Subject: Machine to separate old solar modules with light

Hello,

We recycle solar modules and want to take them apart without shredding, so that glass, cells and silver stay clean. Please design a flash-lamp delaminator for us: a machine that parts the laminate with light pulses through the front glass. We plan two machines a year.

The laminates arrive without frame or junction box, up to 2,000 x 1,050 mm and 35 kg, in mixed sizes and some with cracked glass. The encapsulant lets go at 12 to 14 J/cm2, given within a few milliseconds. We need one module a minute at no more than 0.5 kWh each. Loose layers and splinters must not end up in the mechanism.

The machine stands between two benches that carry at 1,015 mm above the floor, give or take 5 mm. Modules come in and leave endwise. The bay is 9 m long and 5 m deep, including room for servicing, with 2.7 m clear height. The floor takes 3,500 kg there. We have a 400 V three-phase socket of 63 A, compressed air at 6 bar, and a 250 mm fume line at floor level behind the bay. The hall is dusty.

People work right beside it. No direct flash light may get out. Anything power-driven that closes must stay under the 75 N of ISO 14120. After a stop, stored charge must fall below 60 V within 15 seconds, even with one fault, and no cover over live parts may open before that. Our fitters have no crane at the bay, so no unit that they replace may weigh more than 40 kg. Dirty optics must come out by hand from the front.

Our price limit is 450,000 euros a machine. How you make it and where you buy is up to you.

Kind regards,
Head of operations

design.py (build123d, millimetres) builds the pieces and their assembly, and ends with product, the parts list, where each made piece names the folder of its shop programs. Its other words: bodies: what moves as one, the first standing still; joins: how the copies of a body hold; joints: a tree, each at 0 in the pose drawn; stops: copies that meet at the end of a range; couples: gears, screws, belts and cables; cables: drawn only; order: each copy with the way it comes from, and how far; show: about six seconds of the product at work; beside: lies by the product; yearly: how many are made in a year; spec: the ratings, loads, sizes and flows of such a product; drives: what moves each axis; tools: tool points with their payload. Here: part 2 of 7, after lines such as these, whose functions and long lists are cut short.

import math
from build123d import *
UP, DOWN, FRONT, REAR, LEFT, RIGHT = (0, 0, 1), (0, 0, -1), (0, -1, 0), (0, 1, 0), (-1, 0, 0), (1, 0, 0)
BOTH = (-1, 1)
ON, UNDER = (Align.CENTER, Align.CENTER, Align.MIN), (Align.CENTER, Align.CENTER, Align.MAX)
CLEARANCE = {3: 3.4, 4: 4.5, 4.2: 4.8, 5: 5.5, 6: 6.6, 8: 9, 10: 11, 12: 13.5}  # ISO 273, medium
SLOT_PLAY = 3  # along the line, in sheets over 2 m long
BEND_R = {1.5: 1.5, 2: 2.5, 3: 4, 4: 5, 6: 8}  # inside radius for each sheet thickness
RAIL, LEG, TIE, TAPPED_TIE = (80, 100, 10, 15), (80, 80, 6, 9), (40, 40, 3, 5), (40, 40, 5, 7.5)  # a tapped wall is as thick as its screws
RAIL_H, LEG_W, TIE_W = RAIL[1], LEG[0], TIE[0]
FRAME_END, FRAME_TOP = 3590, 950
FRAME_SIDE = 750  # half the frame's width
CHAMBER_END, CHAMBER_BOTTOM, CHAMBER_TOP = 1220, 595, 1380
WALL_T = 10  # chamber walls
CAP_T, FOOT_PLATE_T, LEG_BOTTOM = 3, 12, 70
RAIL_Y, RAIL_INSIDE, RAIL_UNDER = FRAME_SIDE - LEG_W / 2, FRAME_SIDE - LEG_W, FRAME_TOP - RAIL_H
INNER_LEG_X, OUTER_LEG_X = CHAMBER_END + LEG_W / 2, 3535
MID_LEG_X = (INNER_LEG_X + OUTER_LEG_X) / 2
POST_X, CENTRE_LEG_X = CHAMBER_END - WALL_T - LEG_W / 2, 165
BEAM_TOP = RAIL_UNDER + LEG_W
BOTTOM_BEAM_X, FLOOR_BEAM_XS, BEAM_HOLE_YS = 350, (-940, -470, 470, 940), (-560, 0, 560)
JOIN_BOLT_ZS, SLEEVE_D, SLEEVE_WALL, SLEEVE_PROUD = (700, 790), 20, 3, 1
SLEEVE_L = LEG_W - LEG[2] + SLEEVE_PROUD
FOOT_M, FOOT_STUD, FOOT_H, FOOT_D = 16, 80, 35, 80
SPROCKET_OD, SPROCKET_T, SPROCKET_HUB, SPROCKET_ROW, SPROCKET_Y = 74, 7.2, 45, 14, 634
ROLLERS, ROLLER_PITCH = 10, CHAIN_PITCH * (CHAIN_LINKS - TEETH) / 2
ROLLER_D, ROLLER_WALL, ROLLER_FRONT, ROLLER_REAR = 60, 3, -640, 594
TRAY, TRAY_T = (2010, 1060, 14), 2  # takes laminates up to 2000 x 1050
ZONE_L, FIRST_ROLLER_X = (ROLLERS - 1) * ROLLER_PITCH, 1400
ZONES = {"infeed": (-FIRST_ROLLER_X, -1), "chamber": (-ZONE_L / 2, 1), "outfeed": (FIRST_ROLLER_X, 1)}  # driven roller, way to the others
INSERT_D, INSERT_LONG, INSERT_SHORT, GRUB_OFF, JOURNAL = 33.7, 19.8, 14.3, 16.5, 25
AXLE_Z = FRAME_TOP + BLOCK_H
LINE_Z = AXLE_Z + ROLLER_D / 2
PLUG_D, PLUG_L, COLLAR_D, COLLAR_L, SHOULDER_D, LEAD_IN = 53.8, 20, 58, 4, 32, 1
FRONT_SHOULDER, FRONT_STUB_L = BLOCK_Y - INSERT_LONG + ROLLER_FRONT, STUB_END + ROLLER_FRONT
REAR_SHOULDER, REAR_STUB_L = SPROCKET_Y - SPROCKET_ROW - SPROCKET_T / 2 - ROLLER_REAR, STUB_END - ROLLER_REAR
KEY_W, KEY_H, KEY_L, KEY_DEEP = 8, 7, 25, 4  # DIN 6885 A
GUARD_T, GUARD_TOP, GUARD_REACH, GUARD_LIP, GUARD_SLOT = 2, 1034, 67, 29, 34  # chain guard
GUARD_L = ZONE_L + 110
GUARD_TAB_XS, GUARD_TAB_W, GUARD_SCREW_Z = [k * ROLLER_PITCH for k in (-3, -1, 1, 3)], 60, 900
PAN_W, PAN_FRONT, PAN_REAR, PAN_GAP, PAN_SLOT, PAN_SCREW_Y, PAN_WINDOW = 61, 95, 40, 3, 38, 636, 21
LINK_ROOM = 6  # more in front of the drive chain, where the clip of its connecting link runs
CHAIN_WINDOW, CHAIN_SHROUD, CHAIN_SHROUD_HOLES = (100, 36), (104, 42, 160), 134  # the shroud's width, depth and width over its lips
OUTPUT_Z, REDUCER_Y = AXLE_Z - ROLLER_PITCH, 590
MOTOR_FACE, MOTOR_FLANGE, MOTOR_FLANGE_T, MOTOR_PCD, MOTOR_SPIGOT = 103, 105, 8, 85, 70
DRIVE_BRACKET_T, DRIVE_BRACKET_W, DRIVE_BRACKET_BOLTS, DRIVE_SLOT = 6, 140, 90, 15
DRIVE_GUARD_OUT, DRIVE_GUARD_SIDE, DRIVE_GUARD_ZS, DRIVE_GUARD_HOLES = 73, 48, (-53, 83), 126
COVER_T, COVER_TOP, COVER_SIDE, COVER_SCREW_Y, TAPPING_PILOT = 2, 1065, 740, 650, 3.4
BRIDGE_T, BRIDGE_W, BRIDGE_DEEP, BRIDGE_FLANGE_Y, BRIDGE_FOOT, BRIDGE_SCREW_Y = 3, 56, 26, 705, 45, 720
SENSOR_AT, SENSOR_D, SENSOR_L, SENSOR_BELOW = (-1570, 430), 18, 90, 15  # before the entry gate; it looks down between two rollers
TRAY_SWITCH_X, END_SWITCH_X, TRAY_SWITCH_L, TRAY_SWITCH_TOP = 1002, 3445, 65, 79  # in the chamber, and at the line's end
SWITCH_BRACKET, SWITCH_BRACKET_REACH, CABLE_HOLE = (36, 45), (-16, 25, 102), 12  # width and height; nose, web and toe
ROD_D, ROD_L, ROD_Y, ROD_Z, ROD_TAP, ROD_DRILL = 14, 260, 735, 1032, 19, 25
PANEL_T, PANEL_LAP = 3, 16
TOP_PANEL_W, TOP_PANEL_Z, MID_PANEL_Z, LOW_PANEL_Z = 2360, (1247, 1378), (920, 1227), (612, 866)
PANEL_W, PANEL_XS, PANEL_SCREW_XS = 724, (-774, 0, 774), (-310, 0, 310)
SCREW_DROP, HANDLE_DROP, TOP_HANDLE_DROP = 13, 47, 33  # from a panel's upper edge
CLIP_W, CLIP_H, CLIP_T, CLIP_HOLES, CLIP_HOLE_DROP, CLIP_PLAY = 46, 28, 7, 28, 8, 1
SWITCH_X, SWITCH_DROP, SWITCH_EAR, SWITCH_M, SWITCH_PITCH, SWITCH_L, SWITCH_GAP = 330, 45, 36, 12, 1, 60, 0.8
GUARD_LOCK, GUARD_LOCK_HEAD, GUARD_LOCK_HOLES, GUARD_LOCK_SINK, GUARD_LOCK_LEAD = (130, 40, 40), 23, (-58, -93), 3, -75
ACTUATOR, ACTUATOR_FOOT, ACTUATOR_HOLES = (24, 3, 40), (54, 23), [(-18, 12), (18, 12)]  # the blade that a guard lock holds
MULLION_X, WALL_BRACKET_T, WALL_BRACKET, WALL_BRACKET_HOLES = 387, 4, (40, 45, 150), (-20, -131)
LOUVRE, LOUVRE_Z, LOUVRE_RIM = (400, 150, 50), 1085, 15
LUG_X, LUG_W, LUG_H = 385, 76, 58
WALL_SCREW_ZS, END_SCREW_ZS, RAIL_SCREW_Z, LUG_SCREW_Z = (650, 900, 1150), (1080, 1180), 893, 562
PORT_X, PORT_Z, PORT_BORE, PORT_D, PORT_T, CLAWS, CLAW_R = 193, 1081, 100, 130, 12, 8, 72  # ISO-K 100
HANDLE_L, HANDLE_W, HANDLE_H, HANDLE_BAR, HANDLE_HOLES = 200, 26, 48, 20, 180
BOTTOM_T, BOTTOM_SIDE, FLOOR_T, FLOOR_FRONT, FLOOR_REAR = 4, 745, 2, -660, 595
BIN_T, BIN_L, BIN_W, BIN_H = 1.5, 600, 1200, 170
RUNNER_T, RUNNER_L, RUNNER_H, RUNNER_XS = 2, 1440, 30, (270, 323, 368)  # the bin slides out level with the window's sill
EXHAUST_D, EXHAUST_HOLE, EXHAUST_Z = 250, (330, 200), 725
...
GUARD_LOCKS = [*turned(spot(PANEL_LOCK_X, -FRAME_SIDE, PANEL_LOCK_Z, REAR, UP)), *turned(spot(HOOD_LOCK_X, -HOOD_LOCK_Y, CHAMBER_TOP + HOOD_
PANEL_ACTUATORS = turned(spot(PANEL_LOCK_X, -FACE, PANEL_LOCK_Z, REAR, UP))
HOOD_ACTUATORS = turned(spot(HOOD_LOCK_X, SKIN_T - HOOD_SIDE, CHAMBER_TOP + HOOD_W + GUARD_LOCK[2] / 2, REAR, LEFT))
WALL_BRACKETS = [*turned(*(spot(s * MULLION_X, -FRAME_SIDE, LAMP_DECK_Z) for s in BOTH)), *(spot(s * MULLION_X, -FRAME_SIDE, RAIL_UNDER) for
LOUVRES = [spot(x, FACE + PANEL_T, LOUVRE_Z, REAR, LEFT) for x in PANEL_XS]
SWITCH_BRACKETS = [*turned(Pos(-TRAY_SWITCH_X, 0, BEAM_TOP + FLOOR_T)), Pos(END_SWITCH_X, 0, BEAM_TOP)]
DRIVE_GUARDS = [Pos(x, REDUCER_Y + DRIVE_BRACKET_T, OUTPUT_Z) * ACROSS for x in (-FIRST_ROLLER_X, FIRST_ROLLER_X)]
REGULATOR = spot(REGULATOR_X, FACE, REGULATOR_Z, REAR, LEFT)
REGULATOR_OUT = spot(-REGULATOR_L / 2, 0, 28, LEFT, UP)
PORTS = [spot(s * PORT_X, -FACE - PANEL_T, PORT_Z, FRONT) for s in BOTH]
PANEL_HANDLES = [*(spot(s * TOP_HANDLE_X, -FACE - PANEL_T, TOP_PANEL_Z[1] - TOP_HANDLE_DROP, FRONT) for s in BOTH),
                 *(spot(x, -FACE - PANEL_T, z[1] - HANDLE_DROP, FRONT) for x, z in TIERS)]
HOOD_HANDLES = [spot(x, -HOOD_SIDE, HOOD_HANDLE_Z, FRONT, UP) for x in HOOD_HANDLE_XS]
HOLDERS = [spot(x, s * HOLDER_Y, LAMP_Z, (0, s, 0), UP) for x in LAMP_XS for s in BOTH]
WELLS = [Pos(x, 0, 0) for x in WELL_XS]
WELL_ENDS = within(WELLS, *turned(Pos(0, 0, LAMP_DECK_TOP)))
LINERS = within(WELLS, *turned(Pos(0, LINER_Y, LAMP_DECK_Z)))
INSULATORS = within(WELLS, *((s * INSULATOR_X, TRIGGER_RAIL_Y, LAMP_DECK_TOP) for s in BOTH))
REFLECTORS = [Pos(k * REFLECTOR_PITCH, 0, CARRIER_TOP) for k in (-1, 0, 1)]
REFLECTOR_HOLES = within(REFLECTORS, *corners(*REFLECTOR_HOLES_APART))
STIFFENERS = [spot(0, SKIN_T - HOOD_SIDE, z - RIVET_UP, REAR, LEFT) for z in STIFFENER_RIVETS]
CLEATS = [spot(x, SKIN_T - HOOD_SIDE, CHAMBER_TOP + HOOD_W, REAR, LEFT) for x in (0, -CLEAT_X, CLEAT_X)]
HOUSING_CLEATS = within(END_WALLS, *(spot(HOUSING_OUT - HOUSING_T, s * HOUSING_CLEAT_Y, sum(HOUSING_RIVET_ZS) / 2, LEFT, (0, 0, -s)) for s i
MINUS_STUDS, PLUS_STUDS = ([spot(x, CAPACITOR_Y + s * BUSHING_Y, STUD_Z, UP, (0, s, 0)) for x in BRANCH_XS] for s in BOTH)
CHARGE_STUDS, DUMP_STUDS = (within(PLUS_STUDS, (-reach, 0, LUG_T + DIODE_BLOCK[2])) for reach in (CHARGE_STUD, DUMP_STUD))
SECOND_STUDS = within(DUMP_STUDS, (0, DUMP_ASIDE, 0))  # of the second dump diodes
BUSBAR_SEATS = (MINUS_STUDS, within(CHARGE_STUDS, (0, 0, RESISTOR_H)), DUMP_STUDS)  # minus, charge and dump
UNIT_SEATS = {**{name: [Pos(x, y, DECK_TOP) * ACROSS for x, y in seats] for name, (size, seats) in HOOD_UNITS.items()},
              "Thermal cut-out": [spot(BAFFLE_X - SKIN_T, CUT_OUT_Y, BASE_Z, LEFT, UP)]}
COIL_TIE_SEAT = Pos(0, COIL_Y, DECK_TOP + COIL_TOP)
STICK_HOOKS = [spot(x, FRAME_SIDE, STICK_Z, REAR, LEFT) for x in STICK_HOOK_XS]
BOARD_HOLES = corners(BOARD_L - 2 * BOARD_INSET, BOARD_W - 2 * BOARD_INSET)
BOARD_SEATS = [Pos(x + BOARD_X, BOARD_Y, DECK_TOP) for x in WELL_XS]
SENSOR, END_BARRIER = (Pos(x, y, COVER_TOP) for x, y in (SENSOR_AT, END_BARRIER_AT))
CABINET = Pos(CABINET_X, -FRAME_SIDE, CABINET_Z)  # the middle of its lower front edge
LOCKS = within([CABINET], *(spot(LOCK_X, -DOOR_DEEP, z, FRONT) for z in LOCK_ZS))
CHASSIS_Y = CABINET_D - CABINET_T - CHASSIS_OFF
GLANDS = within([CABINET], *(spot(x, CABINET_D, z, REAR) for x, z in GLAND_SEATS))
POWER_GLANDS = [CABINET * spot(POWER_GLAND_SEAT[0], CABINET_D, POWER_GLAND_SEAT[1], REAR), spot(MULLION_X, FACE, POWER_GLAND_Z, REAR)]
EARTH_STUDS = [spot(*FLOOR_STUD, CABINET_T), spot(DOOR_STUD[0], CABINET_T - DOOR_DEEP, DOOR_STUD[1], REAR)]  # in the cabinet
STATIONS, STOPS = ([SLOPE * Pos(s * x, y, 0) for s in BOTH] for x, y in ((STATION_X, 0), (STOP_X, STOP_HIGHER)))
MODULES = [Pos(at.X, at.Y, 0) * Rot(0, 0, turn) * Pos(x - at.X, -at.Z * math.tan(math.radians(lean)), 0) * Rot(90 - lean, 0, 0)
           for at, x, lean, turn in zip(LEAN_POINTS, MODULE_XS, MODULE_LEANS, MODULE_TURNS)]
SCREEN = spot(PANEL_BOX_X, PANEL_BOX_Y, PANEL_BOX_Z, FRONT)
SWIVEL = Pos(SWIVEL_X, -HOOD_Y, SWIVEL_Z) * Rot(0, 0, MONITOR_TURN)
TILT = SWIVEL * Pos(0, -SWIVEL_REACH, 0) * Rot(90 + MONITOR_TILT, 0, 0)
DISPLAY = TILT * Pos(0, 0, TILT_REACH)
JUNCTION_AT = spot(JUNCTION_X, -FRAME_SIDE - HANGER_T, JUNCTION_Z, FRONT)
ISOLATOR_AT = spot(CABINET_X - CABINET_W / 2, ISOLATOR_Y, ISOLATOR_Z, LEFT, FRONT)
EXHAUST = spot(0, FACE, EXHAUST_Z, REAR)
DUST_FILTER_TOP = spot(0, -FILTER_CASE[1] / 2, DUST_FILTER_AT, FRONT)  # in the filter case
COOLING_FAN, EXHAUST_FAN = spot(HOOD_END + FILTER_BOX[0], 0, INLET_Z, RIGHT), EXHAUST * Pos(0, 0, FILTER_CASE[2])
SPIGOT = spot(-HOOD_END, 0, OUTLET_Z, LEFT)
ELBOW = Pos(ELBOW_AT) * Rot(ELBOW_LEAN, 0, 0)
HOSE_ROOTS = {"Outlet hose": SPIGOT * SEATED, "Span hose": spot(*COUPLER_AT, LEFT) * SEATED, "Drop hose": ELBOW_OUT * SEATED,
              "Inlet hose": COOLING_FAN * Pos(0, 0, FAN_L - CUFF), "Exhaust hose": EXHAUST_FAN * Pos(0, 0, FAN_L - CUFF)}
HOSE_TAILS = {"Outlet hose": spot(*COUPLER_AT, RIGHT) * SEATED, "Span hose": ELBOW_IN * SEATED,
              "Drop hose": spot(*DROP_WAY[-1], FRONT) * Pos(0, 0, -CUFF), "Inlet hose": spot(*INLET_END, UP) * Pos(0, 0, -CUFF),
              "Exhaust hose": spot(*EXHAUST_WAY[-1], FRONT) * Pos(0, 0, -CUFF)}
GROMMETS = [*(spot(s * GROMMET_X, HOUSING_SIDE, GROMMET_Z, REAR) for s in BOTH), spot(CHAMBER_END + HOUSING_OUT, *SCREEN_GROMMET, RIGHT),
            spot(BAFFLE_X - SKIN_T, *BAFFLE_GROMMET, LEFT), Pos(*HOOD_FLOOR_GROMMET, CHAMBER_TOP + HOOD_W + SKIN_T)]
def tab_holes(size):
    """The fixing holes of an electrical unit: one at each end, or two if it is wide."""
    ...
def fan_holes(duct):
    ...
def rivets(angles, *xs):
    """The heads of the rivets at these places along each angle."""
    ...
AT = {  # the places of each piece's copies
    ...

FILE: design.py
    "Drive sprocket": within(OUTPUTS, (0, 0, SPROCKET_Y)),
    "Drive chain": [spot(x, SPROCKET_Y + SPROCKET_ROW, AXLE_Z, REAR, DOWN) for x, way in ZONES.values()],
    "Drive guard": DRIVE_GUARDS,
    "Drive guard screw": within(DRIVE_GUARDS, *(spot(GUARD_T, s * DRIVE_GUARD_HOLES / 2, 0, RIGHT) for s in BOTH)),
    # Table covers
    "Bridge": [Pos(x, 0, FRAME_TOP) for x in BRIDGE_XS],
    "Bridge screw": [Pos(x, s * BRIDGE_SCREW_Y, FRAME_TOP + BRIDGE_T) for x in BRIDGE_XS for s in BOTH],
    "Infeed cover": [Pos(-TABLE_X, 0, COVER_TOP - COVER_T)],
    "Outfeed cover": [Pos(TABLE_X, 0, COVER_TOP - COVER_T)],
    "Cover screw": [Pos(x, s * COVER_SCREW_Y, COVER_TOP) for x in BRIDGE_XS for s in BOTH],
    "Light barrier": [SENSOR],
    "Barrier nut": within([SENSOR], (0, 0, 0), behind(COVER_T)),
    "End barrier": [END_BARRIER],
    "End barrier nut": within([END_BARRIER], (0, 0, 0), behind(COVER_T)),
    "Switch bracket": SWITCH_BRACKETS,
    "Tray switch": within(SWITCH_BRACKETS, (0, 0, TRAY_SWITCH_TOP)),
    "Tray switch nut": within(SWITCH_BRACKETS, (0, 0, SWITCH_BRACKET[1]), Pos(0, 0, SWITCH_BRACKET[1]) * behind(GUARD_T)),
    "Switch bracket screw": [*(Pos(x, 0, BEAM_TOP + FLOOR_T + GUARD_T) for x in FLOOR_BEAM_XS[::3]), Pos(OUTER_LEG_X, 0, BEAM_TOP + GUARD_T)],
    "Guard rod": within(END_WALLS, *(spot(0, s * ROD_Y, ROD_Z, RIGHT) for s in BOTH)),
    "Rod stud": within(END_WALLS, *(spot(16, s * ROD_Y, ROD_Z, RIGHT) for s in BOTH)),
    # Chamber
    "Bottom sheet": [Pos(0, 0, CHAMBER_BOTTOM)],
    "Bin runner": turned(Pos(0, 0, CHAMBER_BOTTOM + BOTTOM_T)),
    "Bottom screw": [Pos(s * BOTTOM_BEAM_X, y, CHAMBER_BOTTOM + BOTTOM_T + RUNNER_T) for s in BOTH for y in BEAM_HOLE_YS],
    "Floor plate": [Pos(0, 0, BEAM_TOP)],
    "Floor screw": [*(Pos(x, y, BEAM_TOP + FLOOR_T) for x in FLOOR_BEAM_XS for y in BEAM_HOLE_YS if y or x not in FLOOR_BEAM_XS[::3]),
                    *(Pos(x, PAN_SCREW_Y, BEAM_TOP + GUARD_T) for x in TABLE_LEG_XS)],
    "Particle bin": [Pos(0, 0, CHAMBER_BOTTOM + BOTTOM_T + RUNNER_H)],
    "Bin end": turned(Pos(0, -BIN_W / 2, CHAMBER_BOTTOM + BOTTOM_T + RUNNER_H)),
    "Front wall": [Pos(0, -FRAME_SIDE, 0)],
    "Rear wall": [Pos(0, FRAME_SIDE, 0)],
    "Wall screw": turned(*(spot(s * x, FACE, z, REAR) for s in BOTH for x, z in (*((POST_X, z) for z in WALL_SCREW_ZS), (LUG_X, RAIL_SCREW_Z), (LUG_X, LUG_SCREW_Z)))),
    "Wall bracket": WALL_BRACKETS,
    "Wall bracket screw": within(WALL_BRACKETS, *(spot(0, -WALL_T, z, FRONT) for z in WALL_BRACKET_HOLES)),
    "End wall": END_WALLS,
    "End wall screw": within(END_WALLS, *(spot(0, s * RAIL_Y, z, RIGHT) for s in BOTH for z in END_SCREW_ZS)),
    "Top panel": [Pos(0, -FACE, TOP_PANEL_Z[0])],
    "Side panel": [Pos(x, -FACE, MID_PANEL_Z[0]) for x in PANEL_XS if x],
    "Port panel": [Pos(0, -FACE, MID_PANEL_Z[0])],
    "Low panel": [Pos(x, -FACE, LOW_PANEL_Z[0]) for x in PANEL_XS],
    "Panel switch": PANEL_SWITCHES,
    "Switch nut": PANEL_SWITCHES + GATE_SWITCH_SEATS,
    "Guard lock": GUARD_LOCKS,
    "Guard lock screw": within(GUARD_LOCKS, *((x, 0, GUARD_LOCK[2] - GUARD_LOCK_SINK) for x in GUARD_LOCK_HOLES)),
    "Lock actuator": PANEL_ACTUATORS + HOOD_ACTUATORS,
    "Actuator stud": [*within(PANEL_ACTUATORS, *((x, y, -PANEL_T) for x, y in ACTUATOR_HOLES)), *within(HOOD_ACTUATORS, *((x, y, -SKIN_T) for x, y in ACTUATOR_HOLES))],
    "Actuator nut": within(PANEL_ACTUATORS + HOOD_ACTUATORS, *((x, y, ACTUATOR[1]) for x, y in ACTUATOR_HOLES)),
    **{name: [Pos(x, FACE, span[0]) * Rot(0, 0, 180) for x, z, screws in HATCHES if z is span] for name, span in (("Lamp hatch", TOP_PANEL_Z), ("Chain hatch", MID_PANEL_Z), ("Drive hatch", LOW_PANEL_Z))},
    "Hatch screw": [spot(x + step, FACE + PANEL_T, at, REAR) for x, z, screws in HATCHES for step in screws for at in (z[0] + PANEL_LAP / 2, z[1] - SCREW_DROP)],
    "Louvre": LOUVRES,
    "Louvre screw": within(LOUVRES, *(Pos(x, y, 0) * behind(PANEL_T) for x, y in corners(LOUVRE[0] - LOUVRE_RIM, LOUVRE[1] - LOUVRE_RIM))),
    "Thumb screw": [spot(x, -FACE - PANEL_T, z[1] - SCREW_DROP, FRONT) for x, z in FIXINGS],
    "Panel clip": [spot(x, -FACE, z[0], FRONT) for x, z in FIXINGS],
    "Clip screw": [spot(x + s * CLIP_HOLES / 2, -FACE - CLIP_T, z[0] - CLIP_HOLE_DROP, FRONT) for x, z in FIXINGS for s in BOTH],
    "Handle": PANEL_HANDLES + HOOD_HANDLES,
    "Handle screw": [*within(PANEL_HANDLES, *(Pos(s * HANDLE_HOLES / 2, 0, 0) * behind(PANEL_T) for s in BOTH)),
                     *within(HOOD_HANDLES, *(Pos(s * HANDLE_HOLES / 2, 0, 0) * behind(SKIN_T) for s in BOTH))],
    "Blank flange": PORTS,
    "Claw": within(PORTS, *ring(CLAW_R, CLAWS)),
    "Claw screw": within(PORTS, *(Pos(0, 0, PORT_T + 5) * place for place in ring(CLAW_R, CLAWS))),
    "Claw nut": within(PORTS, *(place * behind(PANEL_T) for place in ring(CLAW_R, CLAWS))),
    "Filter case": [EXHAUST],
    "Filter case screw": within([EXHAUST], *((x, y, TAB_T) for x, y in corners(*FILTER_CASE_HOLES))),
    "Dust filter": [EXHAUST * DUST_FILTER_TOP],
    "Filter screw": within([EXHAUST * DUST_FILTER_TOP], *((0, s * DUST_FILTER_HOLES / 2, TAB_T) for s in BOTH)),
    "Exhaust fan": [EXHAUST_FAN],
    "Fan screw": [*within([EXHAUST_FAN], *((x, y, FAN_FLANGE_T) for x, y in fan_holes(EXHAUST_D))), *within([COOLING_FAN], *((x, y, FAN_FLANGE_T) for x, y in fan_holes(DUCT_D)))],
    "Wall gland": [spot(x, FACE, WALL_GLAND_Z, REAR) for x in WALL_GLAND_XS],
    "Power gland": POWER_GLANDS,
    "Power gland nut": within(POWER_GLANDS[:1], behind(CABINET_T)),
    "Air regulator": [REGULATOR],
    "Air branch": [REGULATOR * REGULATOR_OUT],
    "Regulator screw": [spot(REGULATOR_X + s * 38, FACE + TAB_T, REGULATOR_Z + 30, REAR) for s in BOTH],
    # Gates
    "Gate": within(END_WALLS, (GATE_GAP, 0, GATE_TOP)),
    "Gate seal": within(END_WALLS, *(spot(0, 0, z, RIGHT) for z in GATE_SEAL_ZS)),
    "Gate switch": within(GATE_SWITCH_SEATS, (0, 0, -GATE_GAP)),
    "Gate guide": within(END_WALLS, *(spot(0, s * GUIDE_Y, GUIDE_Z, RIGHT, (0, 0, -s)) for s in BOTH)),
    "Guide screw": within(END_WALLS, *(spot(GUIDE_T, s * (GUIDE_Y + GUIDE_HOLE_OFF), GUIDE_Z + z, RIGHT) for s in BOTH for z in GUIDE_HOLES)),
    "Cylinder bracket": within(END_WALLS, (0, 0, CYL_Z)),
    "Cylinder bolt": within(END_WALLS, *(spot(CYL_BRACKET_T, s * CYL_BRACKET_HOLES / 2, CYL_SCREW_Z, RIGHT) for s in BOTH)),
    "Cylinder body": CYLINDERS,
    "Cylinder rod": within(CYLINDERS, (0, 0, STROKE)),
    "Cylinder switch": within(CYLINDERS, (0, 0, -CYL_CAP - 15), (0, 0, CYL_CAP + 15 - CYL_L)),
    "Nose nut": within(CYLINDERS, (0, 0, CYL_BRACKET_T)),
    "Rod nut": within(END_WALLS, spot(CYL_OFF, 0, GATE_TOP), spot(CYL_OFF, 0, GATE_TOP - GATE_T, DOWN)),
    "Valve": VALVES,
    "Valve screw": within(VALVES, *((s * VALVE_HOLE[0], VALVE_HOLE[1], VALVE_BODY[2]) for s in BOTH)),
    "Air fitting": within(CYLINDERS, *CYL_PORTS) + within(VALVES, *VALVE_PORTS[1:]),
    "Closing reducer": within(VALVES, VALVE_PORTS[0]),
    "Entry housing": END_WALLS[1:],
    "Exit housing": END_WALLS[:1],
    "Housing screw": within(END_WALLS, *(spot(HOUSING_T, s * HOUSING_SCREW_Y, z, RIGHT) for s in BOTH for z in HOUSING_SCREW_ZS)),
    "Housing cleat": HOUSING_CLEATS,
    "Housing rivet": rivets(HOUSING_CLEATS, *(z - sum(HOUSING_RIVET_ZS) / 2 for z in HOUSING_RIVET_ZS)),
    "Grommet": GROMMETS,
    # Lamp field
    "Lamp deck": [Pos(0, 0, LAMP_DECK_Z)],
    "Lamp deck screw": [Pos(s * POST_X, y, LAMP_DECK_TOP) for s in BOTH for y in BEAM_HOLE_YS],
    "Deck seal": turned(Pos(0, LAMP_DECK_SIDE, LAMP_DECK_Z + LAMP_DECK_T / 2)),
    "Window rail": WELL_ENDS,
    "Wing mirror": within(WELL_ENDS, (0, 0, MIRROR_T)),
    "Mirror screw": within(WELL_ENDS, *((MIRROR_SCREW_X, y, 2 * MIRROR_T) for y in MIRROR_SCREW_YS)),
    "Window sash": within(WELLS, (0, 0, SASH_Z)),
    "Window gasket": within(WELLS, (0, 0, SASH_Z + SASH_T)),
    "Quartz tile": within(WELLS, (0, 0, SASH_Z + SASH_T + GASKET_T)),
    "Lamp carrier": turned(Pos(0, CARRIER_Y, LAMP_DECK_TOP)),
    "Carrier screw": [Pos(x, s * CARRIER_SCREW_Y, LAMP_DECK_TOP + CARRIER_T) for x in CARRIER_SCREW_XS for s in BOTH],
    "Rail insulator": INSULATORS,
    "Trigger rail": within(WELLS, (0, TRIGGER_RAIL_Y, LAMP_DECK_TOP + INSULATOR_H)),
    "Trigger rail screw": within(INSULATORS, (0, 0, INSULATOR_H + TRIGGER_RAIL[2])),
    "Lamp tube": [spot(x, 0, LAMP_Z, REAR) for x in LAMP_XS],
    "Lamp end": within(HOLDERS, (0, 0, LAMP_END - HOLDER_Y)),
    "Lamp holder": HOLDERS,
    "Holder washer": within(HOLDERS, (0, 0, -GASKET_FITTED)),
    "Lamp plug": within(HOLDERS, (0, 0, HOLDER_L)),
    "Reflector": REFLECTORS,
    "Reflector screw": within(REFLECTOR_HOLES, (0, 0, REFLECTOR_T)),
    "Reflector nut": within(REFLECTOR_HOLES, behind(CARRIER_T)),
    "Liner": LINERS,
    "Liner screw": within(LINERS, *(spot(s * LINER_SCREW_X, LINER_LIP - 15, -MIRROR_T, DOWN) for s in BOTH)),
    # Hood
    "Hood sill": turned(Pos(0, HOOD_Y, BASE_Z)),
    "Hood eave": turned(Pos(0, HOOD_Y, EAVE_Z)),
    "Hood upright": [*(Pos(x, s * HOOD_Y, UPRIGHT_Z) for x in (-HOOD_X, DECK_TUBE_XS[0]) for s in BOTH), Pos(HOOD_X, HOOD_Y, UPRIGHT_Z) * Rot(0, 0, -90)],
    "Screen upright": [Pos(HOOD_X, -HOOD_Y, UPRIGHT_Z)],
    "Deck tube": [Pos(x, 0, BASE_Z) for x in DECK_TUBE_XS],
    "End tube": [*turned(Pos(HOOD_X, 0, BASE_Z), Pos(HOOD_X, 0, EAVE_Z)), Pos(HOOD_X, 0, FILTER_TUBE_Z), Pos(DECK_TUBE_XS[0], 0, EAVE_Z) * Rot(0, 0, 180)],
    "Hood cross tube": [Pos(-HOOD_X, 0, SKIRT_Z), Pos(HOOD_X, 0, SKIRT_Z)],
    "Roof tube": [Pos(0, 0, EAVE_Z)],
    "Skirt stub": [Pos(x, y, SKIRT_Z) for x, y in corners(2 * HOOD_X + HOOD_W - SKIRT_L, 2 * HOOD_Y)],
    "Hood bolt": [Pos(x, y, CHAMBER_TOP + HOOD_TUBE[2]) for x, y in corners(2 * POST_X, 2 * HOOD_BOLT_Y)],
    "Baffle": [Pos(BAFFLE_X, 0, CHAMBER_TOP)],
    "Baffle seal": [Pos(BAFFLE_X, s * (HOOD_Y - HOOD_W / 2 + BAFFLE_SEAL_SQUEEZE - BAFFLE_SEAL[1] / 2), UPRIGHT_Z) for s in BOTH],
    "Baffle screw": [*(spot(BAFFLE_X - SKIN_T, y, z, LEFT) for y in END_SCREW_YS for z in (BASE_Z, EAVE_Z)),
                     *(Pos(s * HOOD_X, y, CHAMBER_TOP + HOOD_W + SKIN_T) for s in BOTH for y in HOOD_FLOOR_SCREW_YS),
                     *(spot(HOOD_X - HOOD_W / 2 - SKIN_T, y, z, LEFT) for y in HOOD_FLOOR_SCREW_YS for z in (FILTER_TUBE_Z, EAVE_Z))],
    "Inlet grille": [Pos(HOOD_X - HOOD_W / 2, 0, (FILTER_TUBE_Z + EAVE_Z) / 2)],
    "Entry hood floor": within(END_WALLS[1:], (0, 0, CHAMBER_TOP + HOOD_W)),
    "Exit hood floor": within(END_WALLS[:1], (0, 0, CHAMBER_TOP + HOOD_W)),
    "Hood front": [Pos(0, SKIN_T - HOOD_SIDE, CHAMBER_TOP)],
    "Front stiffener": STIFFENERS,
    "Centre cleat": CLEATS[:1],
    "Front cleat": CLEATS[1:],
    "Hood rivet": [*(rivet for angle, xs in zip(STIFFENERS, STIFFENER_RIVETS.values()) for rivet in rivets([angle], *(s * x for s in BOTH for x in xs))),
                   *rivets(CLEATS[:1], -CLEAT_PITCH, 0, CLEAT_PITCH), *rivets(CLEATS[1:], -CLEAT_PITCH / 2, CLEAT_PITCH / 2)],
    "Hood back": [Pos(0, HOOD_SIDE - SKIN_T, CHAMBER_TOP)],
    "Hood left end": [Pos(SKIN_T - HOOD_END, 0, CHAMBER_TOP)],
    "Hood right end": [Pos(HOOD_END - SKIN_T, 0, CHAMBER_TOP)],
    **{name: [Pos(s * (HOOD_END - SKIN_T) / 2, 0, HOOD_TOP - SKIN_T)] for name, s in (("Hood roof", 1), ("Hood left roof", -1))},
    "Skin screw": [*turned(*(spot(x, HOOD_SIDE, z, REAR) for x in SKIN_SCREW_XS for z in (BASE_Z, EAVE_Z))),
                   *(spot(x, HOOD_SIDE, UPRIGHT_Z, REAR) for x in (-HOOD_X, DECK_TUBE_XS[0], HOOD_X))],
    "One-way screw": [*(spot(-HOOD_END, y, z, LEFT) for y in END_SCREW_YS for z in (BASE_Z, EAVE_Z)),  # roof and ends stay on
                      *(spot(HOOD_END, y, z, RIGHT) for y in END_SCREW_YS for z in (BASE_Z, FILTER_TUBE_Z, EAVE_Z) if z == BASE_Z or abs(y) > FILTER_BOX[1]),
                      *(Pos(x, s * HOOD_Y, HOOD_TOP) for x in ROOF_SCREW_XS for s in BOTH),
                      *(Pos(x, y, HOOD_TOP) for x in (-HOOD_X, DECK_TUBE_XS[0], -ROOF_SEAM_X, ROOF_SEAM_X, HOOD_X) for y in HOOD_FLOOR_SCREW_YS),
                      *(spot(-HOOD_END, s * HOOD_Y, UPRIGHT_Z, LEFT) for s in BOTH), spot(HOOD_END, HOOD_Y, UPRIGHT_Z, RIGHT)],
    # Pulse supply
    **{name: [Pos(0, sum(edges) / 2, DECK_TOP - DECK_T)] for name, edges in DECKS.items()},
    "Supply deck screw": [Pos(x, y - s * DECK_SCREW_INSET, DECK_TOP) for x in DECK_TUBE_XS for edges in DECKS.values() for s, y in zip(BOTH, edges)],
    "Capacitor": [Pos(x, CAPACITOR_Y, DECK_TOP) for x in BRANCH_XS],
    "Capacitor bolt": [Pos(x, CAPACITOR_Y + s * CAPACITOR_HOLES / 2, DECK_TOP + TAB_T) for x in BRANCH_XS for s in BOTH],
    "Capacitor lug": PLUS_STUDS + within(MINUS_STUDS, (0, 0, BUSBAR[2])),
    "Diode block": within(PLUS_STUDS, (0, 0, LUG_T)),
    "Charging resistor": CHARGE_STUDS,

    **{name: [Pos(0, seats[0].position.Y, seats[0].position.Z) for seats in bars] for name, bars in (("Busbar", BUSBAR_SEATS[:2]), ("Dump busbar", BUSBAR_SEATS[2:]))},
    "Busbar nut": [*within(PLUS_STUDS, (0, 0, LUG_T + 2 * DIODE_FOOT)), *within(MINUS_STUDS, (0, 0, BUSBAR[2] + LUG_T)), *within(BUSBAR_SEATS[1] + DUMP_STUDS + SECOND_STUDS, (0, 0, BUSBAR[2]))],
    "Pulse coil": [Pos(x, COIL_Y, DECK_TOP) for x in BRANCH_XS],
    "Coil tie": [COIL_TIE_SEAT],
    "Coil bolt": [Pos(x, COIL_Y, DECK_TOP - DECK_T + COIL_BOLT_L) for x in BRANCH_XS],
    "Coil washer": within([COIL_TIE_SEAT], *((x, 0, COIL_TIE[2]) for x in BRANCH_XS)),
    "Coil nut": within([COIL_TIE_SEAT], *((x, 0, COIL_TIE[2] + COIL_WASHER[2]) for x in BRANCH_XS)),
    "Trigger board": within(BOARD_SEATS, (0, 0, SPACER_H)),
    "Board spacer": within(BOARD_SEATS, *BOARD_HOLES),
    "Board screw": within(BOARD_SEATS, *((x, y, SPACER_H + BOARD_T) for x, y in BOARD_HOLES)),
    **UNIT_SEATS,
    "Supply screw": [seat * Pos(hole) for name, seats in UNIT_SEATS.items() for seat in seats for hole in tab_holes(HOOD_UNITS[name][0])],
    "Earthing stick": [spot(STICK_X, FRAME_SIDE + STICK_OFF, STICK_Z, RIGHT, DOWN)],
    "Stick hook": STICK_HOOKS,
    "Hook screw": within(STICK_HOOKS, (0, STICK_D, TAB_T)),
    # Ducts
    "Spigot": [SPIGOT],
    **{name: [Pos(root.position)] for name, root in HOSE_ROOTS.items()},
    "Duct elbow": [ELBOW],
    "Duct coupler": [spot(*COUPLER_AT, LEFT)],
    "Hose clip": within([*list(HOSE_ROOTS.values())[:-1], HOSE_TAILS["Outlet hose"], HOSE_TAILS["Span hose"]], (0, 0, CUFF / 2)),
    "Exhaust clip": within([HOSE_ROOTS["Exhaust hose"]], (0, 0, CUFF / 2)),
    "Filter box": [Pos(HOOD_END, 0, FILTER_BOTTOM)],
    "Filter box screw": [spot(HOOD_END + TAB_T, y, z, RIGHT) for y in END_SCREW_YS[1:3] for z in (FILTER_TUBE_Z, EAVE_Z)],
    "Cooling fan": [COOLING_FAN],
    "Floor hose": [spot(FLOOR_HOSE_X, -FLOOR_HOSE_L / 2, EXHAUST_D / 2 + HOSE_WALL + HOSE_RIB_H, REAR)],
    # Screens, stack light and stations
    "Panel arm": [Pos(HOOD_END, PANEL_BOX_Y, PANEL_BOX_Z + s * PANEL_ARM_RISE) for s in BOTH],
    "Monitor arm": [Pos(SWIVEL.position)], "Monitor swivel": [SWIVEL], "Monitor head": [TILT],
    "Arm screw": [spot(HOOD_END + ARM_T, -HOOD_Y, z, RIGHT) for z in (*(PANEL_BOX_Z + a * PANEL_ARM_RISE + b * 14 for a in BOTH for b in BOTH), *(SWIVEL_Z + s * ARM_FOOT_HOLES / 2 for s in BOTH))],
    "Panel housing": [SCREEN], "Touch panel": [SCREEN], "Touch glass": [SCREEN],
    "Panel screw": within([SCREEN], *(Pos(x, y, 0) * behind(ARM_T) for x, y in corners(PANEL_ARM_HOLES, 2 * PANEL_ARM_RISE))),
    "Monitor case": [DISPLAY], "Monitor screen": [DISPLAY],
    "Monitor screw": within([DISPLAY], *(Pos(x, y, 0) * behind(VESA_T) for x, y in corners(VESA, VESA))),
    "Gooseneck": [Pos(GOOSENECK_ROOT)],
    "Gooseneck nut": [spot(*GOOSENECK_ROOT, RIGHT) * behind(HOUSING_T)],
    "Stack light base": [Pos(STACK_AT)],
    **{f"{colour} lens": [Pos(STACK_AT) * Pos(0, 0, STACK_BASE + k * LENS_H)] for k, colour in enumerate(("Green", "Amber", "Red"))},
    "Stack light cap": [Pos(STACK_AT) * Pos(0, 0, STACK_BASE + 3 * LENS_H)],
    "Infeed desk": [Pos(-DESK_X, -DESK_NOSE, RAIL_UNDER)],
    "Outfeed desk": [Pos(DESK_X, -DESK_NOSE, RAIL_UNDER)],
    "Desk screw": [spot(s * x, -RAIL_Y, RAIL_UNDER - DESK_T, DOWN) for s in BOTH for x in DESK_SCREW_XS],
    "Button station": STATIONS,
    **{f"{colour} button": within(STATIONS, *((k * BUTTON_PITCH, 0, STATION[2]) for k in steps)) for colour, steps in (("Red", (-1.5,)), ("Blue", (-0.5,)), ("White", (0.5, 1.5)))},
    "Stop box": STOPS,
    "Stop collar": within(STOPS, (0, 0, STOP_BOX[2])),
    "Stop head": within(STOPS, (0, 0, STOP_BOX[2] + SHROUD_T)),
    "Station screw": [*within(STATIONS, *((x, y, 5) for x, y in corners(*STATION_HOLES)[::3])), *within(STOPS, *((x, y, 5) for x, y in corners(*STOP_HOLES)[::3]))],
    "Box hanger": [Pos(JUNCTION_X, -FRAME_SIDE, JUNCTION_Z)],
    "Hanger screw": [spot(MID_LEG_X, -FRAME_SIDE - HANGER_T, JUNCTION_Z + s * HANGER_HOLES / 2, FRONT) for s in BOTH],
    "Junction box": [JUNCTION_AT], "Junction window": [JUNCTION_AT],
    "Junction screw": within([JUNCTION_AT], *(Pos(x, y, 0) * behind(HANGER_T) for x, y in corners(JUNCTION[0] - 24, JUNCTION[1] - 24))),
    # Cabinet
    "Cabinet case": [CABINET],
    "Cabinet screw": [Pos(x, y - FRAME_SIDE, CABINET_Z + CABINET_T) for x in BEARER_XS for y in (100, CABINET_D - 100)],
    "Cabinet door": [CABINET], "Door seal": [CABINET],
    "Earth nut": within(within([CABINET], *EARTH_STUDS), (0, 0, STUD_FLANGE)),
    "Lock body": LOCKS,
    "Lock plug": LOCKS,
    "Lock nut": within(LOCKS, behind(CABINET_T)),
    "Lock tongue": within(LOCKS, behind(DOOR_DEEP + CABINET_T)),
    "Tongue screw": within(LOCKS, behind(DOOR_DEEP + CABINET_T + TONGUE_T)),
    "Chassis plate": within([CABINET], (0, CHASSIS_Y, CHASSIS_Z)),
    "Chassis screw": within([CABINET], *(spot(x, CABINET_D, CHASSIS_Z + z, REAR) for x, z in corners(CHASSIS_W - 22, CHASSIS_H - 60))),
    **{name: within([CABINET], *(spot(x, CHASSIS_Y, z, FRONT) for x, z in seats)) for name, (size, seats) in CABINET_UNITS.items()},
    "Unit screw": [CABINET * spot(x, CHASSIS_Y, z, FRONT) * Pos(hole) for size, seats in CABINET_UNITS.values() for x, z in seats for hole in tab_holes(size)],
    "Cabinet gland": GLANDS,
    "Gland nut": within(GLANDS, behind(CABINET_T)),
    "Mains inlet": [ISOLATOR_AT],
    "Inlet screw": within([ISOLATOR_AT], *(Pos(x, y, 0) * behind(CABINET_T) for x, y in corners(*ISOLATOR_HOLES))),
    "Trunk": [Pos(s * (TRUNK_L / 2 + 1), FRAME_SIDE, TRUNK_Z) for s in BOTH],
    "Trunk screw": [spot(s * x, FRAME_SIDE + TRUNK_T, TRUNK_Z + TRUNK_H + 10, REAR) for s in BOTH for x in (CENTRE_LEG_X, MID_LEG_X)],
    # Workpieces
    "Module frame": MODULES, "Blue cells": MODULES[:1], "Black cells": MODULES[1:],
    "Carrier tray": [Pos(-TABLE_X, 0, LINE_Z)],
    "Laminate": [Pos(-TABLE_X, 0, LINE_Z + TRAY_T)]}

SCREWS = {  # standard, thread, length; those of rollers, drives, gates, fans and chokes go in with medium threadlocker
    "Join bolt": ("ISO4017", 12, 190), "Earth bolt": ("ISO4017", 5, 10), "Set screw": ("ISO4026", 6, 8), "Grub screw": ("ISO4026", 5, 5), "Block bolt": ("DIN6921", 10, 25),
    "Guard screw": ("ISO7380", 6, 12), "Bracket bolt": ("ISO4762", 10, 16), "Reducer bolt": ("DIN6921", 8, 20), "Motor bolt": ("ISO4017", 6, 16),
    "Encoder screw": ("ISO7045", 4, 12), "Bridge screw": ("ISO4762", 6, 12), "Cover screw": ("TAPPING", 4.2, 9.5), "Rod stud": ("ISO4026", 8, 25),
    "Bottom screw": ("ISO7380", 6, 16), "Floor screw": ("ISO7380", 6, 10), "Wall screw": ("ISO7380", 6, 20), "End wall screw": ("ISO7380", 6, 16),
    "Thumb screw": ("DIN653", 6, 12), "Clip screw": ("ISO7380", 5, 16), "Handle screw": ("ISO7380", 6, 12), "Claw screw": ("ISO4762", 5, 25),
    "Filter screw": ("DIN653", 6, 12), "Fan screw": ("ISO7380", 6, 12), "Regulator screw": ("ISO7380", 5, 12), "Guide screw": ("ISO7380", 6, 25),
    "Cylinder bolt": ("ISO4762", 8, 16), "Valve screw": ("ISO4762", 3, 25), "Housing screw": ("ISO7380", 5, 10), "Lamp deck screw": ("ISO7380", 6, 16),
    "Carrier screw": ("ISO7380", 5, 10), "Reflector screw": ("ISO7380", 5, 8), "Liner screw": ("DIN653", 5, 10), "Hood bolt": ("ISO4762", 10, 16),
    "Skin screw": ("ISO7380", 4, 10), "One-way screw": ("ONEWAY", 4, 10), "Supply deck screw": ("ISO7380", 5, 16), "Capacitor bolt": ("ISO4762", 8, 12), "Coil bolt": ("ROD", 8, COIL_BOLT_L),
    "Board screw": ("ISO7045", 3, 20), "Supply screw": ("ISO4762", 6, 12), "Filter box screw": ("ISO7380", 4, 12), "Arm screw": ("ISO4762", 5, 16),
    "Panel screw": ("ISO7380", 6, 16), "Monitor screw": ("ISO7045", 4, 12), "Desk screw": ("ISO7380", 6, 12), "Station screw": ("ISO4762", 4, 10),
    "Hanger screw": ("ISO7380", 6, 16), "Junction screw": ("ISO7380", 5, 16), "Cabinet screw": ("ISO7380", 5, 10), "Tongue screw": ("ISO7380", 5, 12),
    "Chassis screw": ("ISO7380", 4, 8), "Unit screw": ("ISO7045", 4, 8), "Inlet screw": ("ISO7045", 4, 12), "Trunk screw": ("ISO7380", 6, 10),
    "Drive guard screw": ("ISO7380", 5, 8), "Hatch screw": ("ISO7380", 5, 12), "Mirror screw": ("ISO7380", 5, 10), "Baffle screw": ("ISO7380", 4, 10),
    "Shroud screw": ("ISO7380", 6, 12), "Switch bracket screw": ("ISO7380", 6, 12), "Wall bracket screw": ("ISO7380", 4, 16), "Guard lock screw": ("ISO4762", 5, 45),
    "Louvre screw": ("ISO7380", 5, 12), "Filter case screw": ("ISO7380", 6, 12), "Trigger rail screw": ("ISO7380", 5, 12), "Hook screw": ("ISO7380", 5, 12)}
NUTS = {  # as bought, thread, pitch, across flats, height; the busbar nuts go on with medium threadlocker
    "Foot nut": ("ISO4032 M16", 16, 2, 24, 14.8), "Join nut": ("ISO4032 M12", 12, 1.75, 18, 10.8),
    **{name: ("ISO4032 M8", 8, 1.25, 13, 6.8) for name in ("Busbar nut", "Coil nut")}, "Rod nut": ("ISO4035 M10x1.25", 10, 1.25, 16, 5), "Gooseneck nut": ("ISO4035 M16x1.5", 16, 1.5, 24, 8),
    **{name: ("sensor lock nut M18 x 1", 18, 1, 24, 4) for name in ("Barrier nut", "Tray switch nut")}, "Nose nut": ("cylinder nose nut M22 x 1.5", 22, 1.5, 32, 11),
    "Lock nut": ("thin nut M22 x 1.5 of a quarter-turn lock", 22, 1.5, 27, 5), "Gland nut": ("gland lock nut M20 x 1.5", 20, 1.5, 26, 6),
    "Power gland nut": ("gland lock nut M32 x 1.5", POWER_GLAND_M, GLAND_PITCH, 41, 7),
    **{name: ("sensor lock nut M12 x 1", SWITCH_M, SWITCH_PITCH, 17, 4) for name in ("Switch nut", "End barrier nut")}}
CLINCH_HOLE = 6.4  # for a self-clinching nut M5


# ---------------------------------------------------------------- Sketches and features that many pieces share

def seats(part, piece, fastener, depth):
    """The places, in the piece, where one of its copies meets that fastener."""
    box, spots = part.part.bounding_box(), {}
    for place in within([at.inverse() for at in AT[piece]], *AT[fastener]):
        head, tip = place.position, (place * Pos(0, 0, -depth)).position
        if all(min(a, b) < high and max(a, b) > low for a, b, low, high in zip(head, tip, box.min, box.max)):
            spots[tuple(round(v) for v in head)] = place
    return spots.values()


def bore(part, piece, fastener, d, depth):
    """Bores the piece for that fastener."""
    with Locations(*seats(part, piece, fastener, depth)):
        Cylinder(d / 2, depth, align=UNDER, mode=Mode.SUBTRACT)


def slot(part, piece, screw):
    """Slots along the line for these screws, which take up the scatter over a long sheet."""
    standard, d, length = SCREWS[screw]
    with BuildSketch(*seats(part, piece, screw, length)) as slots:
        SlotCenterToCenter(SLOT_PLAY, CLEARANCE[d])
    extrude(slots.sketch, -length, mode=Mode.SUBTRACT)


def clear(part, piece, *screws, sizes=CLEARANCE):
    """Clearance holes for these screws."""
    for name in screws:
        bore(part, piece, name, sizes[SCREWS[name][1]], SCREWS[name][2])


def tap(part, piece, *screws):
    """Tapped through holes for these screws."""
    for name in screws:
        bore(part, piece, name, SCREWS[name][1], SCREWS[name][2] + 6)


def folded(plane, t, *line):
    """The section of a folded sheet, from the corners of its middle line."""
    line = [Vector(point) for point in line]
    normals = [Vector(0, 0, 1).cross((b - a).normalized()) for a, b in zip(line, line[1:])]
    pairs = list(zip(normals[:1] + normals, normals + normals[-1:]))
    mitres = [(a + b) * (t / 2 / (1 + a.dot(b))) for a, b in pairs]
    with BuildSketch(plane) as section:
        Polygon(*(p - m for p, m in zip(line, mitres)), *[p + m for p, m in zip(line, mitres)][::-1], align=None)
        for point, mitre, (a, b) in list(zip(line, mitres, pairs))[1:-1]:
            inward = mitre if a.cross(b).Z > 0 else -mitre
            fillet(section.vertices().sort_by_distance(point + inward)[0], BEND_R[t])
            fillet(section.vertices().sort_by_distance(point - inward)[0], BEND_R[t] + t)
    return section.sketch


def tray(plane, length, width, height, t):
    """Folds a tray that stands on the plane, with open corners."""
    corner = t + BEND_R[t] + 1
    for across, span, reach in ((plane.x_dir, length, width), (plane.y_dir, width, length)):
        cut, edge = Plane(plane.origin, across, across.cross(plane.z_dir)), (span - t) / 2
        extrude(folded(cut, t, (-edge, height), (-edge, t / 2), (edge, t / 2), (edge, height)), reach / 2 - corner, both=True)


def hat(t, out, side, lip, span, floor):
    """Folds a cover that stands off a wall along x, with a lip at each side and a floor."""
    corner, (bottom, top) = t + BEND_R[t] + 1, span
    face, flank, low = out - t / 2, side - t / 2, bottom + t / 2
    extrude(folded(Plane.XY.offset(bottom + corner), t, (t / 2, -lip), (t / 2, -flank), (face, -flank), (face, flank), (t / 2, flank), (t / 2, lip)), top - bottom - corner)
    extrude(folded(Plane.XZ, t, (face, top), (face, low), (out - floor, low)), side - corner, both=True)


def half_section(*points):
    """A section of (radius, z) points, to be revolved about z."""
    with BuildSketch(Plane.XZ) as section:
        Polygon(*points, align=None)
    return section.sketch


def hexagon(across_flats, z=0):
    with BuildSketch(Plane.XY.offset(z)) as section:
        RegularPolygon(across_flats / 2, 6, major_radius=False)
    return section.sketch


def rounded(width, height, radius, z=0):
    with BuildSketch(Plane.XY.offset(z)) as section:
        RectangleRounded(width, height, radius)
    return section.sketch


def tube(piece, tapped=(), through=()):
    """A length of box tube about its middle, with the holes for these screws."""
    (width, height, wall, radius), length, axis = TUBES[piece]
    with BuildPart() as member:
        with BuildSketch({"X": Plane.YZ, "Y": Plane.XZ, "Z": Plane.XY}[axis]):
            RectangleRounded(width, height, radius)
            RectangleRounded(width - 2 * wall, height - 2 * wall, radius - wall, mode=Mode.SUBTRACT)
        extrude(amount=length / 2, both=True)
        tap(member, piece, *tapped)
        clear(member, piece, *through)
    return member.part


# ---------------------------------------------------------------- Frame

def make_infeed_front_rail():
    return tube("Infeed front rail", ["Block bolt", "Bridge screw", "Desk screw"])


def make_infeed_rear_rail():
    return tube("Infeed rear rail", ["Block bolt", "Bridge screw", "Guard screw", "Shroud screw", "Bracket bolt"])


def make_outfeed_front_rail():
    return tube("Outfeed front rail", ["Block bolt", "Bridge screw", "Desk screw"])


def make_outfeed_rear_rail():
    return tube("Outfeed rear rail", ["Block bolt", "Bridge screw", "Guard screw", "Shroud screw", "Bracket bolt", "Hook screw"])


def make_chamber_front_rail():
    return tube("Chamber front rail", ["Block bolt", "Wall screw"])


def make_chamber_rear_rail():
    return tube("Chamber rear rail", ["Block bolt", "Wall screw", "Guard screw", "Bracket bolt"])


def make_stand_beam():
    return tube("Stand beam", ["Wall screw"])


def make_leg():
    return tube("Leg")


def joining_tube(piece, *tapped):
    """An upright that is bolted to its neighbour: sleeves pass its far wall and bear on the near one."""
    with BuildPart() as upright:
        add(tube(piece, ["Earth bolt", *tapped], ["Join bolt"]))
        bore(upright, piece, "Crush sleeve", SLEEVE_D + 0.5, 2 * LEG[2])
    return upright.part


def make_inner_leg():
    return joining_tube("Inner leg")


def make_trunk_leg():
    return tube("Trunk leg", ["Trunk screw"])


def make_box_leg():
    return tube("Box leg", ["Hanger screw"])


def make_post():
    return joining_tube("Post", "Wall screw", "End wall screw")


def make_front_centre_leg():
    return tube("Front centre leg")


def make_rear_centre_leg():
    return tube("Rear centre leg", ["Trunk screw"])


def make_cross_beam():
    return tube("Cross beam")


def make_carrier_beam():
    return tube("Carrier beam", ["Floor screw"])


def make_table_tie():
    return tube("Table tie")


def make_earth_tie():
    return tube("Earth tie", ["Earth bolt"])


def make_stand_tie():
    return tube("Stand tie")


def make_centre_tie():
    return tube("Centre tie")


def make_middle_post():
    return tube("Middle post")


def make_cross_tie():
    return tube("Cross tie")


def make_cabinet_bearer():
    return tube("Cabinet bearer", ["Cabinet screw"])


def make_crush_sleeve():
    with BuildPart() as spacer:
        Cylinder(SLEEVE_D / 2, SLEEVE_L, align=UNDER)
        Hole(SLEEVE_D / 2 - SLEEVE_WALL)
    return spacer.part


def make_rail_cap():
    with BuildPart() as cap:
        with BuildSketch(Plane.YZ):
            RectangleRounded(RAIL[0], RAIL_H, RAIL[3])
        extrude(amount=CAP_T)
    return cap.part


def make_foot_plate():
    with BuildPart() as plate:
        extrude(rounded(LEG_W, LEG_W, LEG[3]), FOOT_PLATE_T)
        Hole(FOOT_M / 2)
    return plate.part


def make_post_cap():
    with BuildPart() as cap:
        extrude(rounded(LEG_W, LEG_W, LEG[3]), FOOT_PLATE_T)
        tap(cap, "Post cap", "Hood bolt")
    return cap.part


# ---------------------------------------------------------------- Conveyors

def make_roller_tube():
    with BuildPart() as shell:
        with BuildSketch():
            Circle(ROLLER_D / 2)
            Circle(ROLLER_D / 2 - ROLLER_WALL, mode=Mode.SUBTRACT)
        extrude(amount=ROLLER_REAR - ROLLER_FRONT)
    return shell.part


def stub_outline(shoulder, length):
    """Plug, collar, shoulder and journal of a stub axle; z = 0 is the tube's end."""
    plug, collar, step, journal = PLUG_D / 2, COLLAR_D / 2, SHOULDER_D / 2, JOURNAL / 2
    return [(plug - LEAD_IN, -PLUG_L), (plug, LEAD_IN - PLUG_L), (plug, 0), (collar, 0), (collar, COLLAR_L), (step, COLLAR_L), (step, shoulder),
            (journal, shoulder), (journal, length - LEAD_IN), (journal - LEAD_IN, length)]


def key_seat(z):
    """The outline of a keyway on the +x side of a journal."""
    with BuildSketch(Plane((JOURNAL / 2 - KEY_DEEP, 0, z), UP, RIGHT)) as seat:
        SlotOverall(KEY_L, KEY_W)
    return seat.sketch


def make_front_stub():
    with BuildPart() as stub:
        revolve(half_section((0, -PLUG_L), *stub_outline(FRONT_SHOULDER, FRONT_STUB_L), (0, FRONT_STUB_L)), Axis.Z)
    return stub.part


def make_rear_stub():
    with BuildPart() as stub:
        revolve(half_section((0, -PLUG_L), *stub_outline(REAR_SHOULDER, REAR_STUB_L), (0, REAR_STUB_L)), Axis.Z)
        extrude(key_seat(SPROCKET_Y - ROLLER_REAR), KEY_H, mode=Mode.SUBTRACT)
    return stub.part


def make_chain_guard():
    t = GUARD_T
    top, skirt, tab = GUARD_TOP - AXLE_Z - t / 2, BEAM_TOP + 5 - AXLE_Z, GUARD_SCREW_Z - 15 - AXLE_Z
    with BuildPart() as guard:
        extrude(folded(Plane.YZ, t, (t / 2 - GUARD_REACH, GUARD_TOP - GUARD_LIP - AXLE_Z), (t / 2 - GUARD_REACH, top), (-t / 2, top), (-t / 2, skirt)), GUARD_L / 2, both=True)
        with BuildSketch(Plane.XZ):  # tabs
            with Locations(*((x, tab) for x in GUARD_TAB_XS)):
                Rectangle(GUARD_TAB_W, skirt - tab, align=(Align.CENTER, Align.MIN))
        extrude(amount=t)
        with BuildSketch(Plane.XZ):  # slots that drop over the journals
            with Locations((0, skirt)), GridLocations(ROLLER_PITCH, 1, ROLLERS, 1):
                SlotCenterToCenter(-2 * skirt, GUARD_SLOT, rotation=90)
        extrude(amount=t, mode=Mode.SUBTRACT)
        clear(guard, "Chain guard", "Guard screw")
    return guard.part


def make_guard_end():
    with BuildPart() as plate:
        with BuildSketch():
            RectangleRounded(GUARD_REACH, GUARD_TOP - BEAM_TOP - GUARD_T - 1, BEND_R[GUARD_T] + GUARD_T, align=(Align.CENTER, Align.MAX))
        extrude(amount=GUARD_T)
    return plate.part


def chain_pan(piece, side):
    """Closes a table's chains from below and towards the rollers; its walls stand inside the guard's."""
    t, relief = GUARD_T, GUARD_T + BEND_R[GUARD_T] + 1
    with BuildPart() as pan:
        extrude(folded(Plane.YZ, t, (t / 2 - PAN_W, PAN_FRONT), (t / 2 - PAN_W, t / 2), (-t / 2, t / 2), (-t / 2, PAN_REAR)), GUARD_L / 2 - 1, both=True)
        with BuildSketch():  # a tongue reaches the beam beside the chamber
            with Locations((side * (FIRST_ROLLER_X - TABLE_X), -PAN_W / 2)):
                RectangleRounded(2 * (FIRST_ROLLER_X - INNER_LEG_X + 15), PAN_W - 2 * relief, 5)
        extrude(amount=t)
        with BuildSketch(Plane.XZ.offset(PAN_W - t)):  # slots that the rollers drop into
            with Locations((0, PAN_FRONT)), GridLocations(ROLLER_PITCH, 1, ROLLERS, 1):
                SlotCenterToCenter(2 * (BEAM_TOP + PAN_FRONT - AXLE_Z), PAN_SLOT, rotation=90)
        extrude(amount=t, mode=Mode.SUBTRACT)
        with BuildSketch():  # round the drive chain
            with Locations((side * (FIRST_ROLLER_X - TABLE_X), SPROCKET_Y + SPROCKET_ROW - LINK_ROOM / 2 + PAN_GAP - RAIL_INSIDE)):
                RectangleRounded(CHAIN_WINDOW[0], PAN_WINDOW + LINK_ROOM, 3)
        extrude(amount=t, mode=Mode.SUBTRACT)
        clear(pan, piece, "Floor screw")
    return pan.part


def make_infeed_chain_pan():
    return chain_pan("Infeed chain pan", -1)


def make_outfeed_chain_pan():
    return chain_pan("Outfeed chain pan", 1)


def make_chain_shroud():  # closes the drive chain between its bracket and the pan
    t, (width, depth, over_lips) = GUARD_T, CHAIN_SHROUD
    side, face = (width - t) / 2, t / 2 - depth
    with BuildPart() as shroud:
        extrude(folded(Plane.XY, t, (-over_lips / 2, -t / 2), (-side, -t / 2), (-side, face), (side, face), (side, -t / 2), (over_lips / 2, -t / 2)), BEAM_TOP - RAIL_UNDER - 1)
        clear(shroud, "Chain shroud", "Shroud screw")
    return shroud.part


def make_drive_guard():
    with BuildPart() as guard:
        hat(GUARD_T, DRIVE_GUARD_OUT, DRIVE_GUARD_SIDE, DRIVE_BRACKET_W / 2, DRIVE_GUARD_ZS, DRIVE_GUARD_OUT - 5)
        clear(guard, "Drive guard", "Drive guard screw")
    return guard.part


def make_drive_bracket():
    t, axis = DRIVE_BRACKET_T, OUTPUT_Z - RAIL_UNDER
    with BuildPart() as bracket:
        extrude(folded(Plane.YZ, t, (FRAME_SIDE - REDUCER_Y - 12, -t / 2), (t / 2, -t / 2), (t / 2, axis - 60)), DRIVE_BRACKET_W / 2, both=True)
        with BuildSketch():  # the chain's window
            with Locations((0, SPROCKET_Y + SPROCKET_ROW - REDUCER_Y)):
                RectangleRounded(*CHAIN_WINDOW, 6)
        extrude(amount=-t, mode=Mode.SUBTRACT)
        with BuildSketch(Plane.XZ):  # the reducer slides in slots to tension the chain
            with Locations((0, axis)):
                SlotOverall(46, 40, rotation=90)
                with PolarLocations(MOTOR_PCD / 2, 4, 45, rotate=False):
                    SlotOverall(DRIVE_SLOT, CLEARANCE[8], rotation=90)
        extrude(amount=-t, mode=Mode.SUBTRACT)
        clear(bracket, "Drive bracket", "Bracket bolt")
        tap(bracket, "Drive bracket", "Drive guard screw")
    return bracket.part


def make_bridge():
    t, top = BRIDGE_T, COVER_TOP - COVER_T - FRAME_TOP
    leg, toe, side, relief = FRAME_SIDE - 2 - t / 2, FRAME_SIDE - 2 - BRIDGE_FOOT, (BRIDGE_W - t) / 2, t + BEND_R[t] + t / 2
    with BuildPart() as bridge:
        extrude(folded(Plane.YZ, t, (-toe, t / 2), (-leg, t / 2), (-leg, top - t / 2), (leg, top - t / 2), (leg, t / 2), (toe, t / 2)), BRIDGE_W / 2, both=True)
        with Locations((-BRIDGE_W / 2, 0, top), (BRIDGE_W / 2, 0, top)):
            Box(2 * relief, 2 * (BRIDGE_FLANGE_Y + 4), t, align=UNDER, mode=Mode.SUBTRACT)
        extrude(folded(Plane.XZ, t, (-side, top - BRIDGE_DEEP), (-side, top - t / 2), (side, top - t / 2), (side, top - BRIDGE_DEEP)), BRIDGE_FLANGE_Y, both=True)
        with Locations(*((0, s * BRIDGE_SCREW_Y, top) for s in BOTH)):  # for the driver
            Cylinder(8, t, align=UNDER, mode=Mode.SUBTRACT)
        clear(bridge, "Bridge", "Bridge screw")
        bore(bridge, "Bridge", "Cover screw", TAPPING_PILOT, COVER_T + t)
    return bridge.part


def make_carrier_tray():  # carries the laminate, and its loose layers after the flash; four are made, and one is drawn
    with BuildPart() as carrier:
        tray(Plane.XY, *TRAY, TRAY_T)
    return carrier.part


def make_switch_bracket():
    t, (width, height), (nose, web, toe) = GUARD_T, SWITCH_BRACKET, SWITCH_BRACKET_REACH
    with BuildPart() as bracket:
        extrude(folded(Plane.XZ, t, (nose, height - t / 2), (web, height - t / 2), (web, t / 2), (toe, t / 2)), width / 2, both=True)
        Hole((SENSOR_D + 0.5) / 2)
        clear(bracket, "Switch bracket", "Switch bracket screw")
    return bracket.part
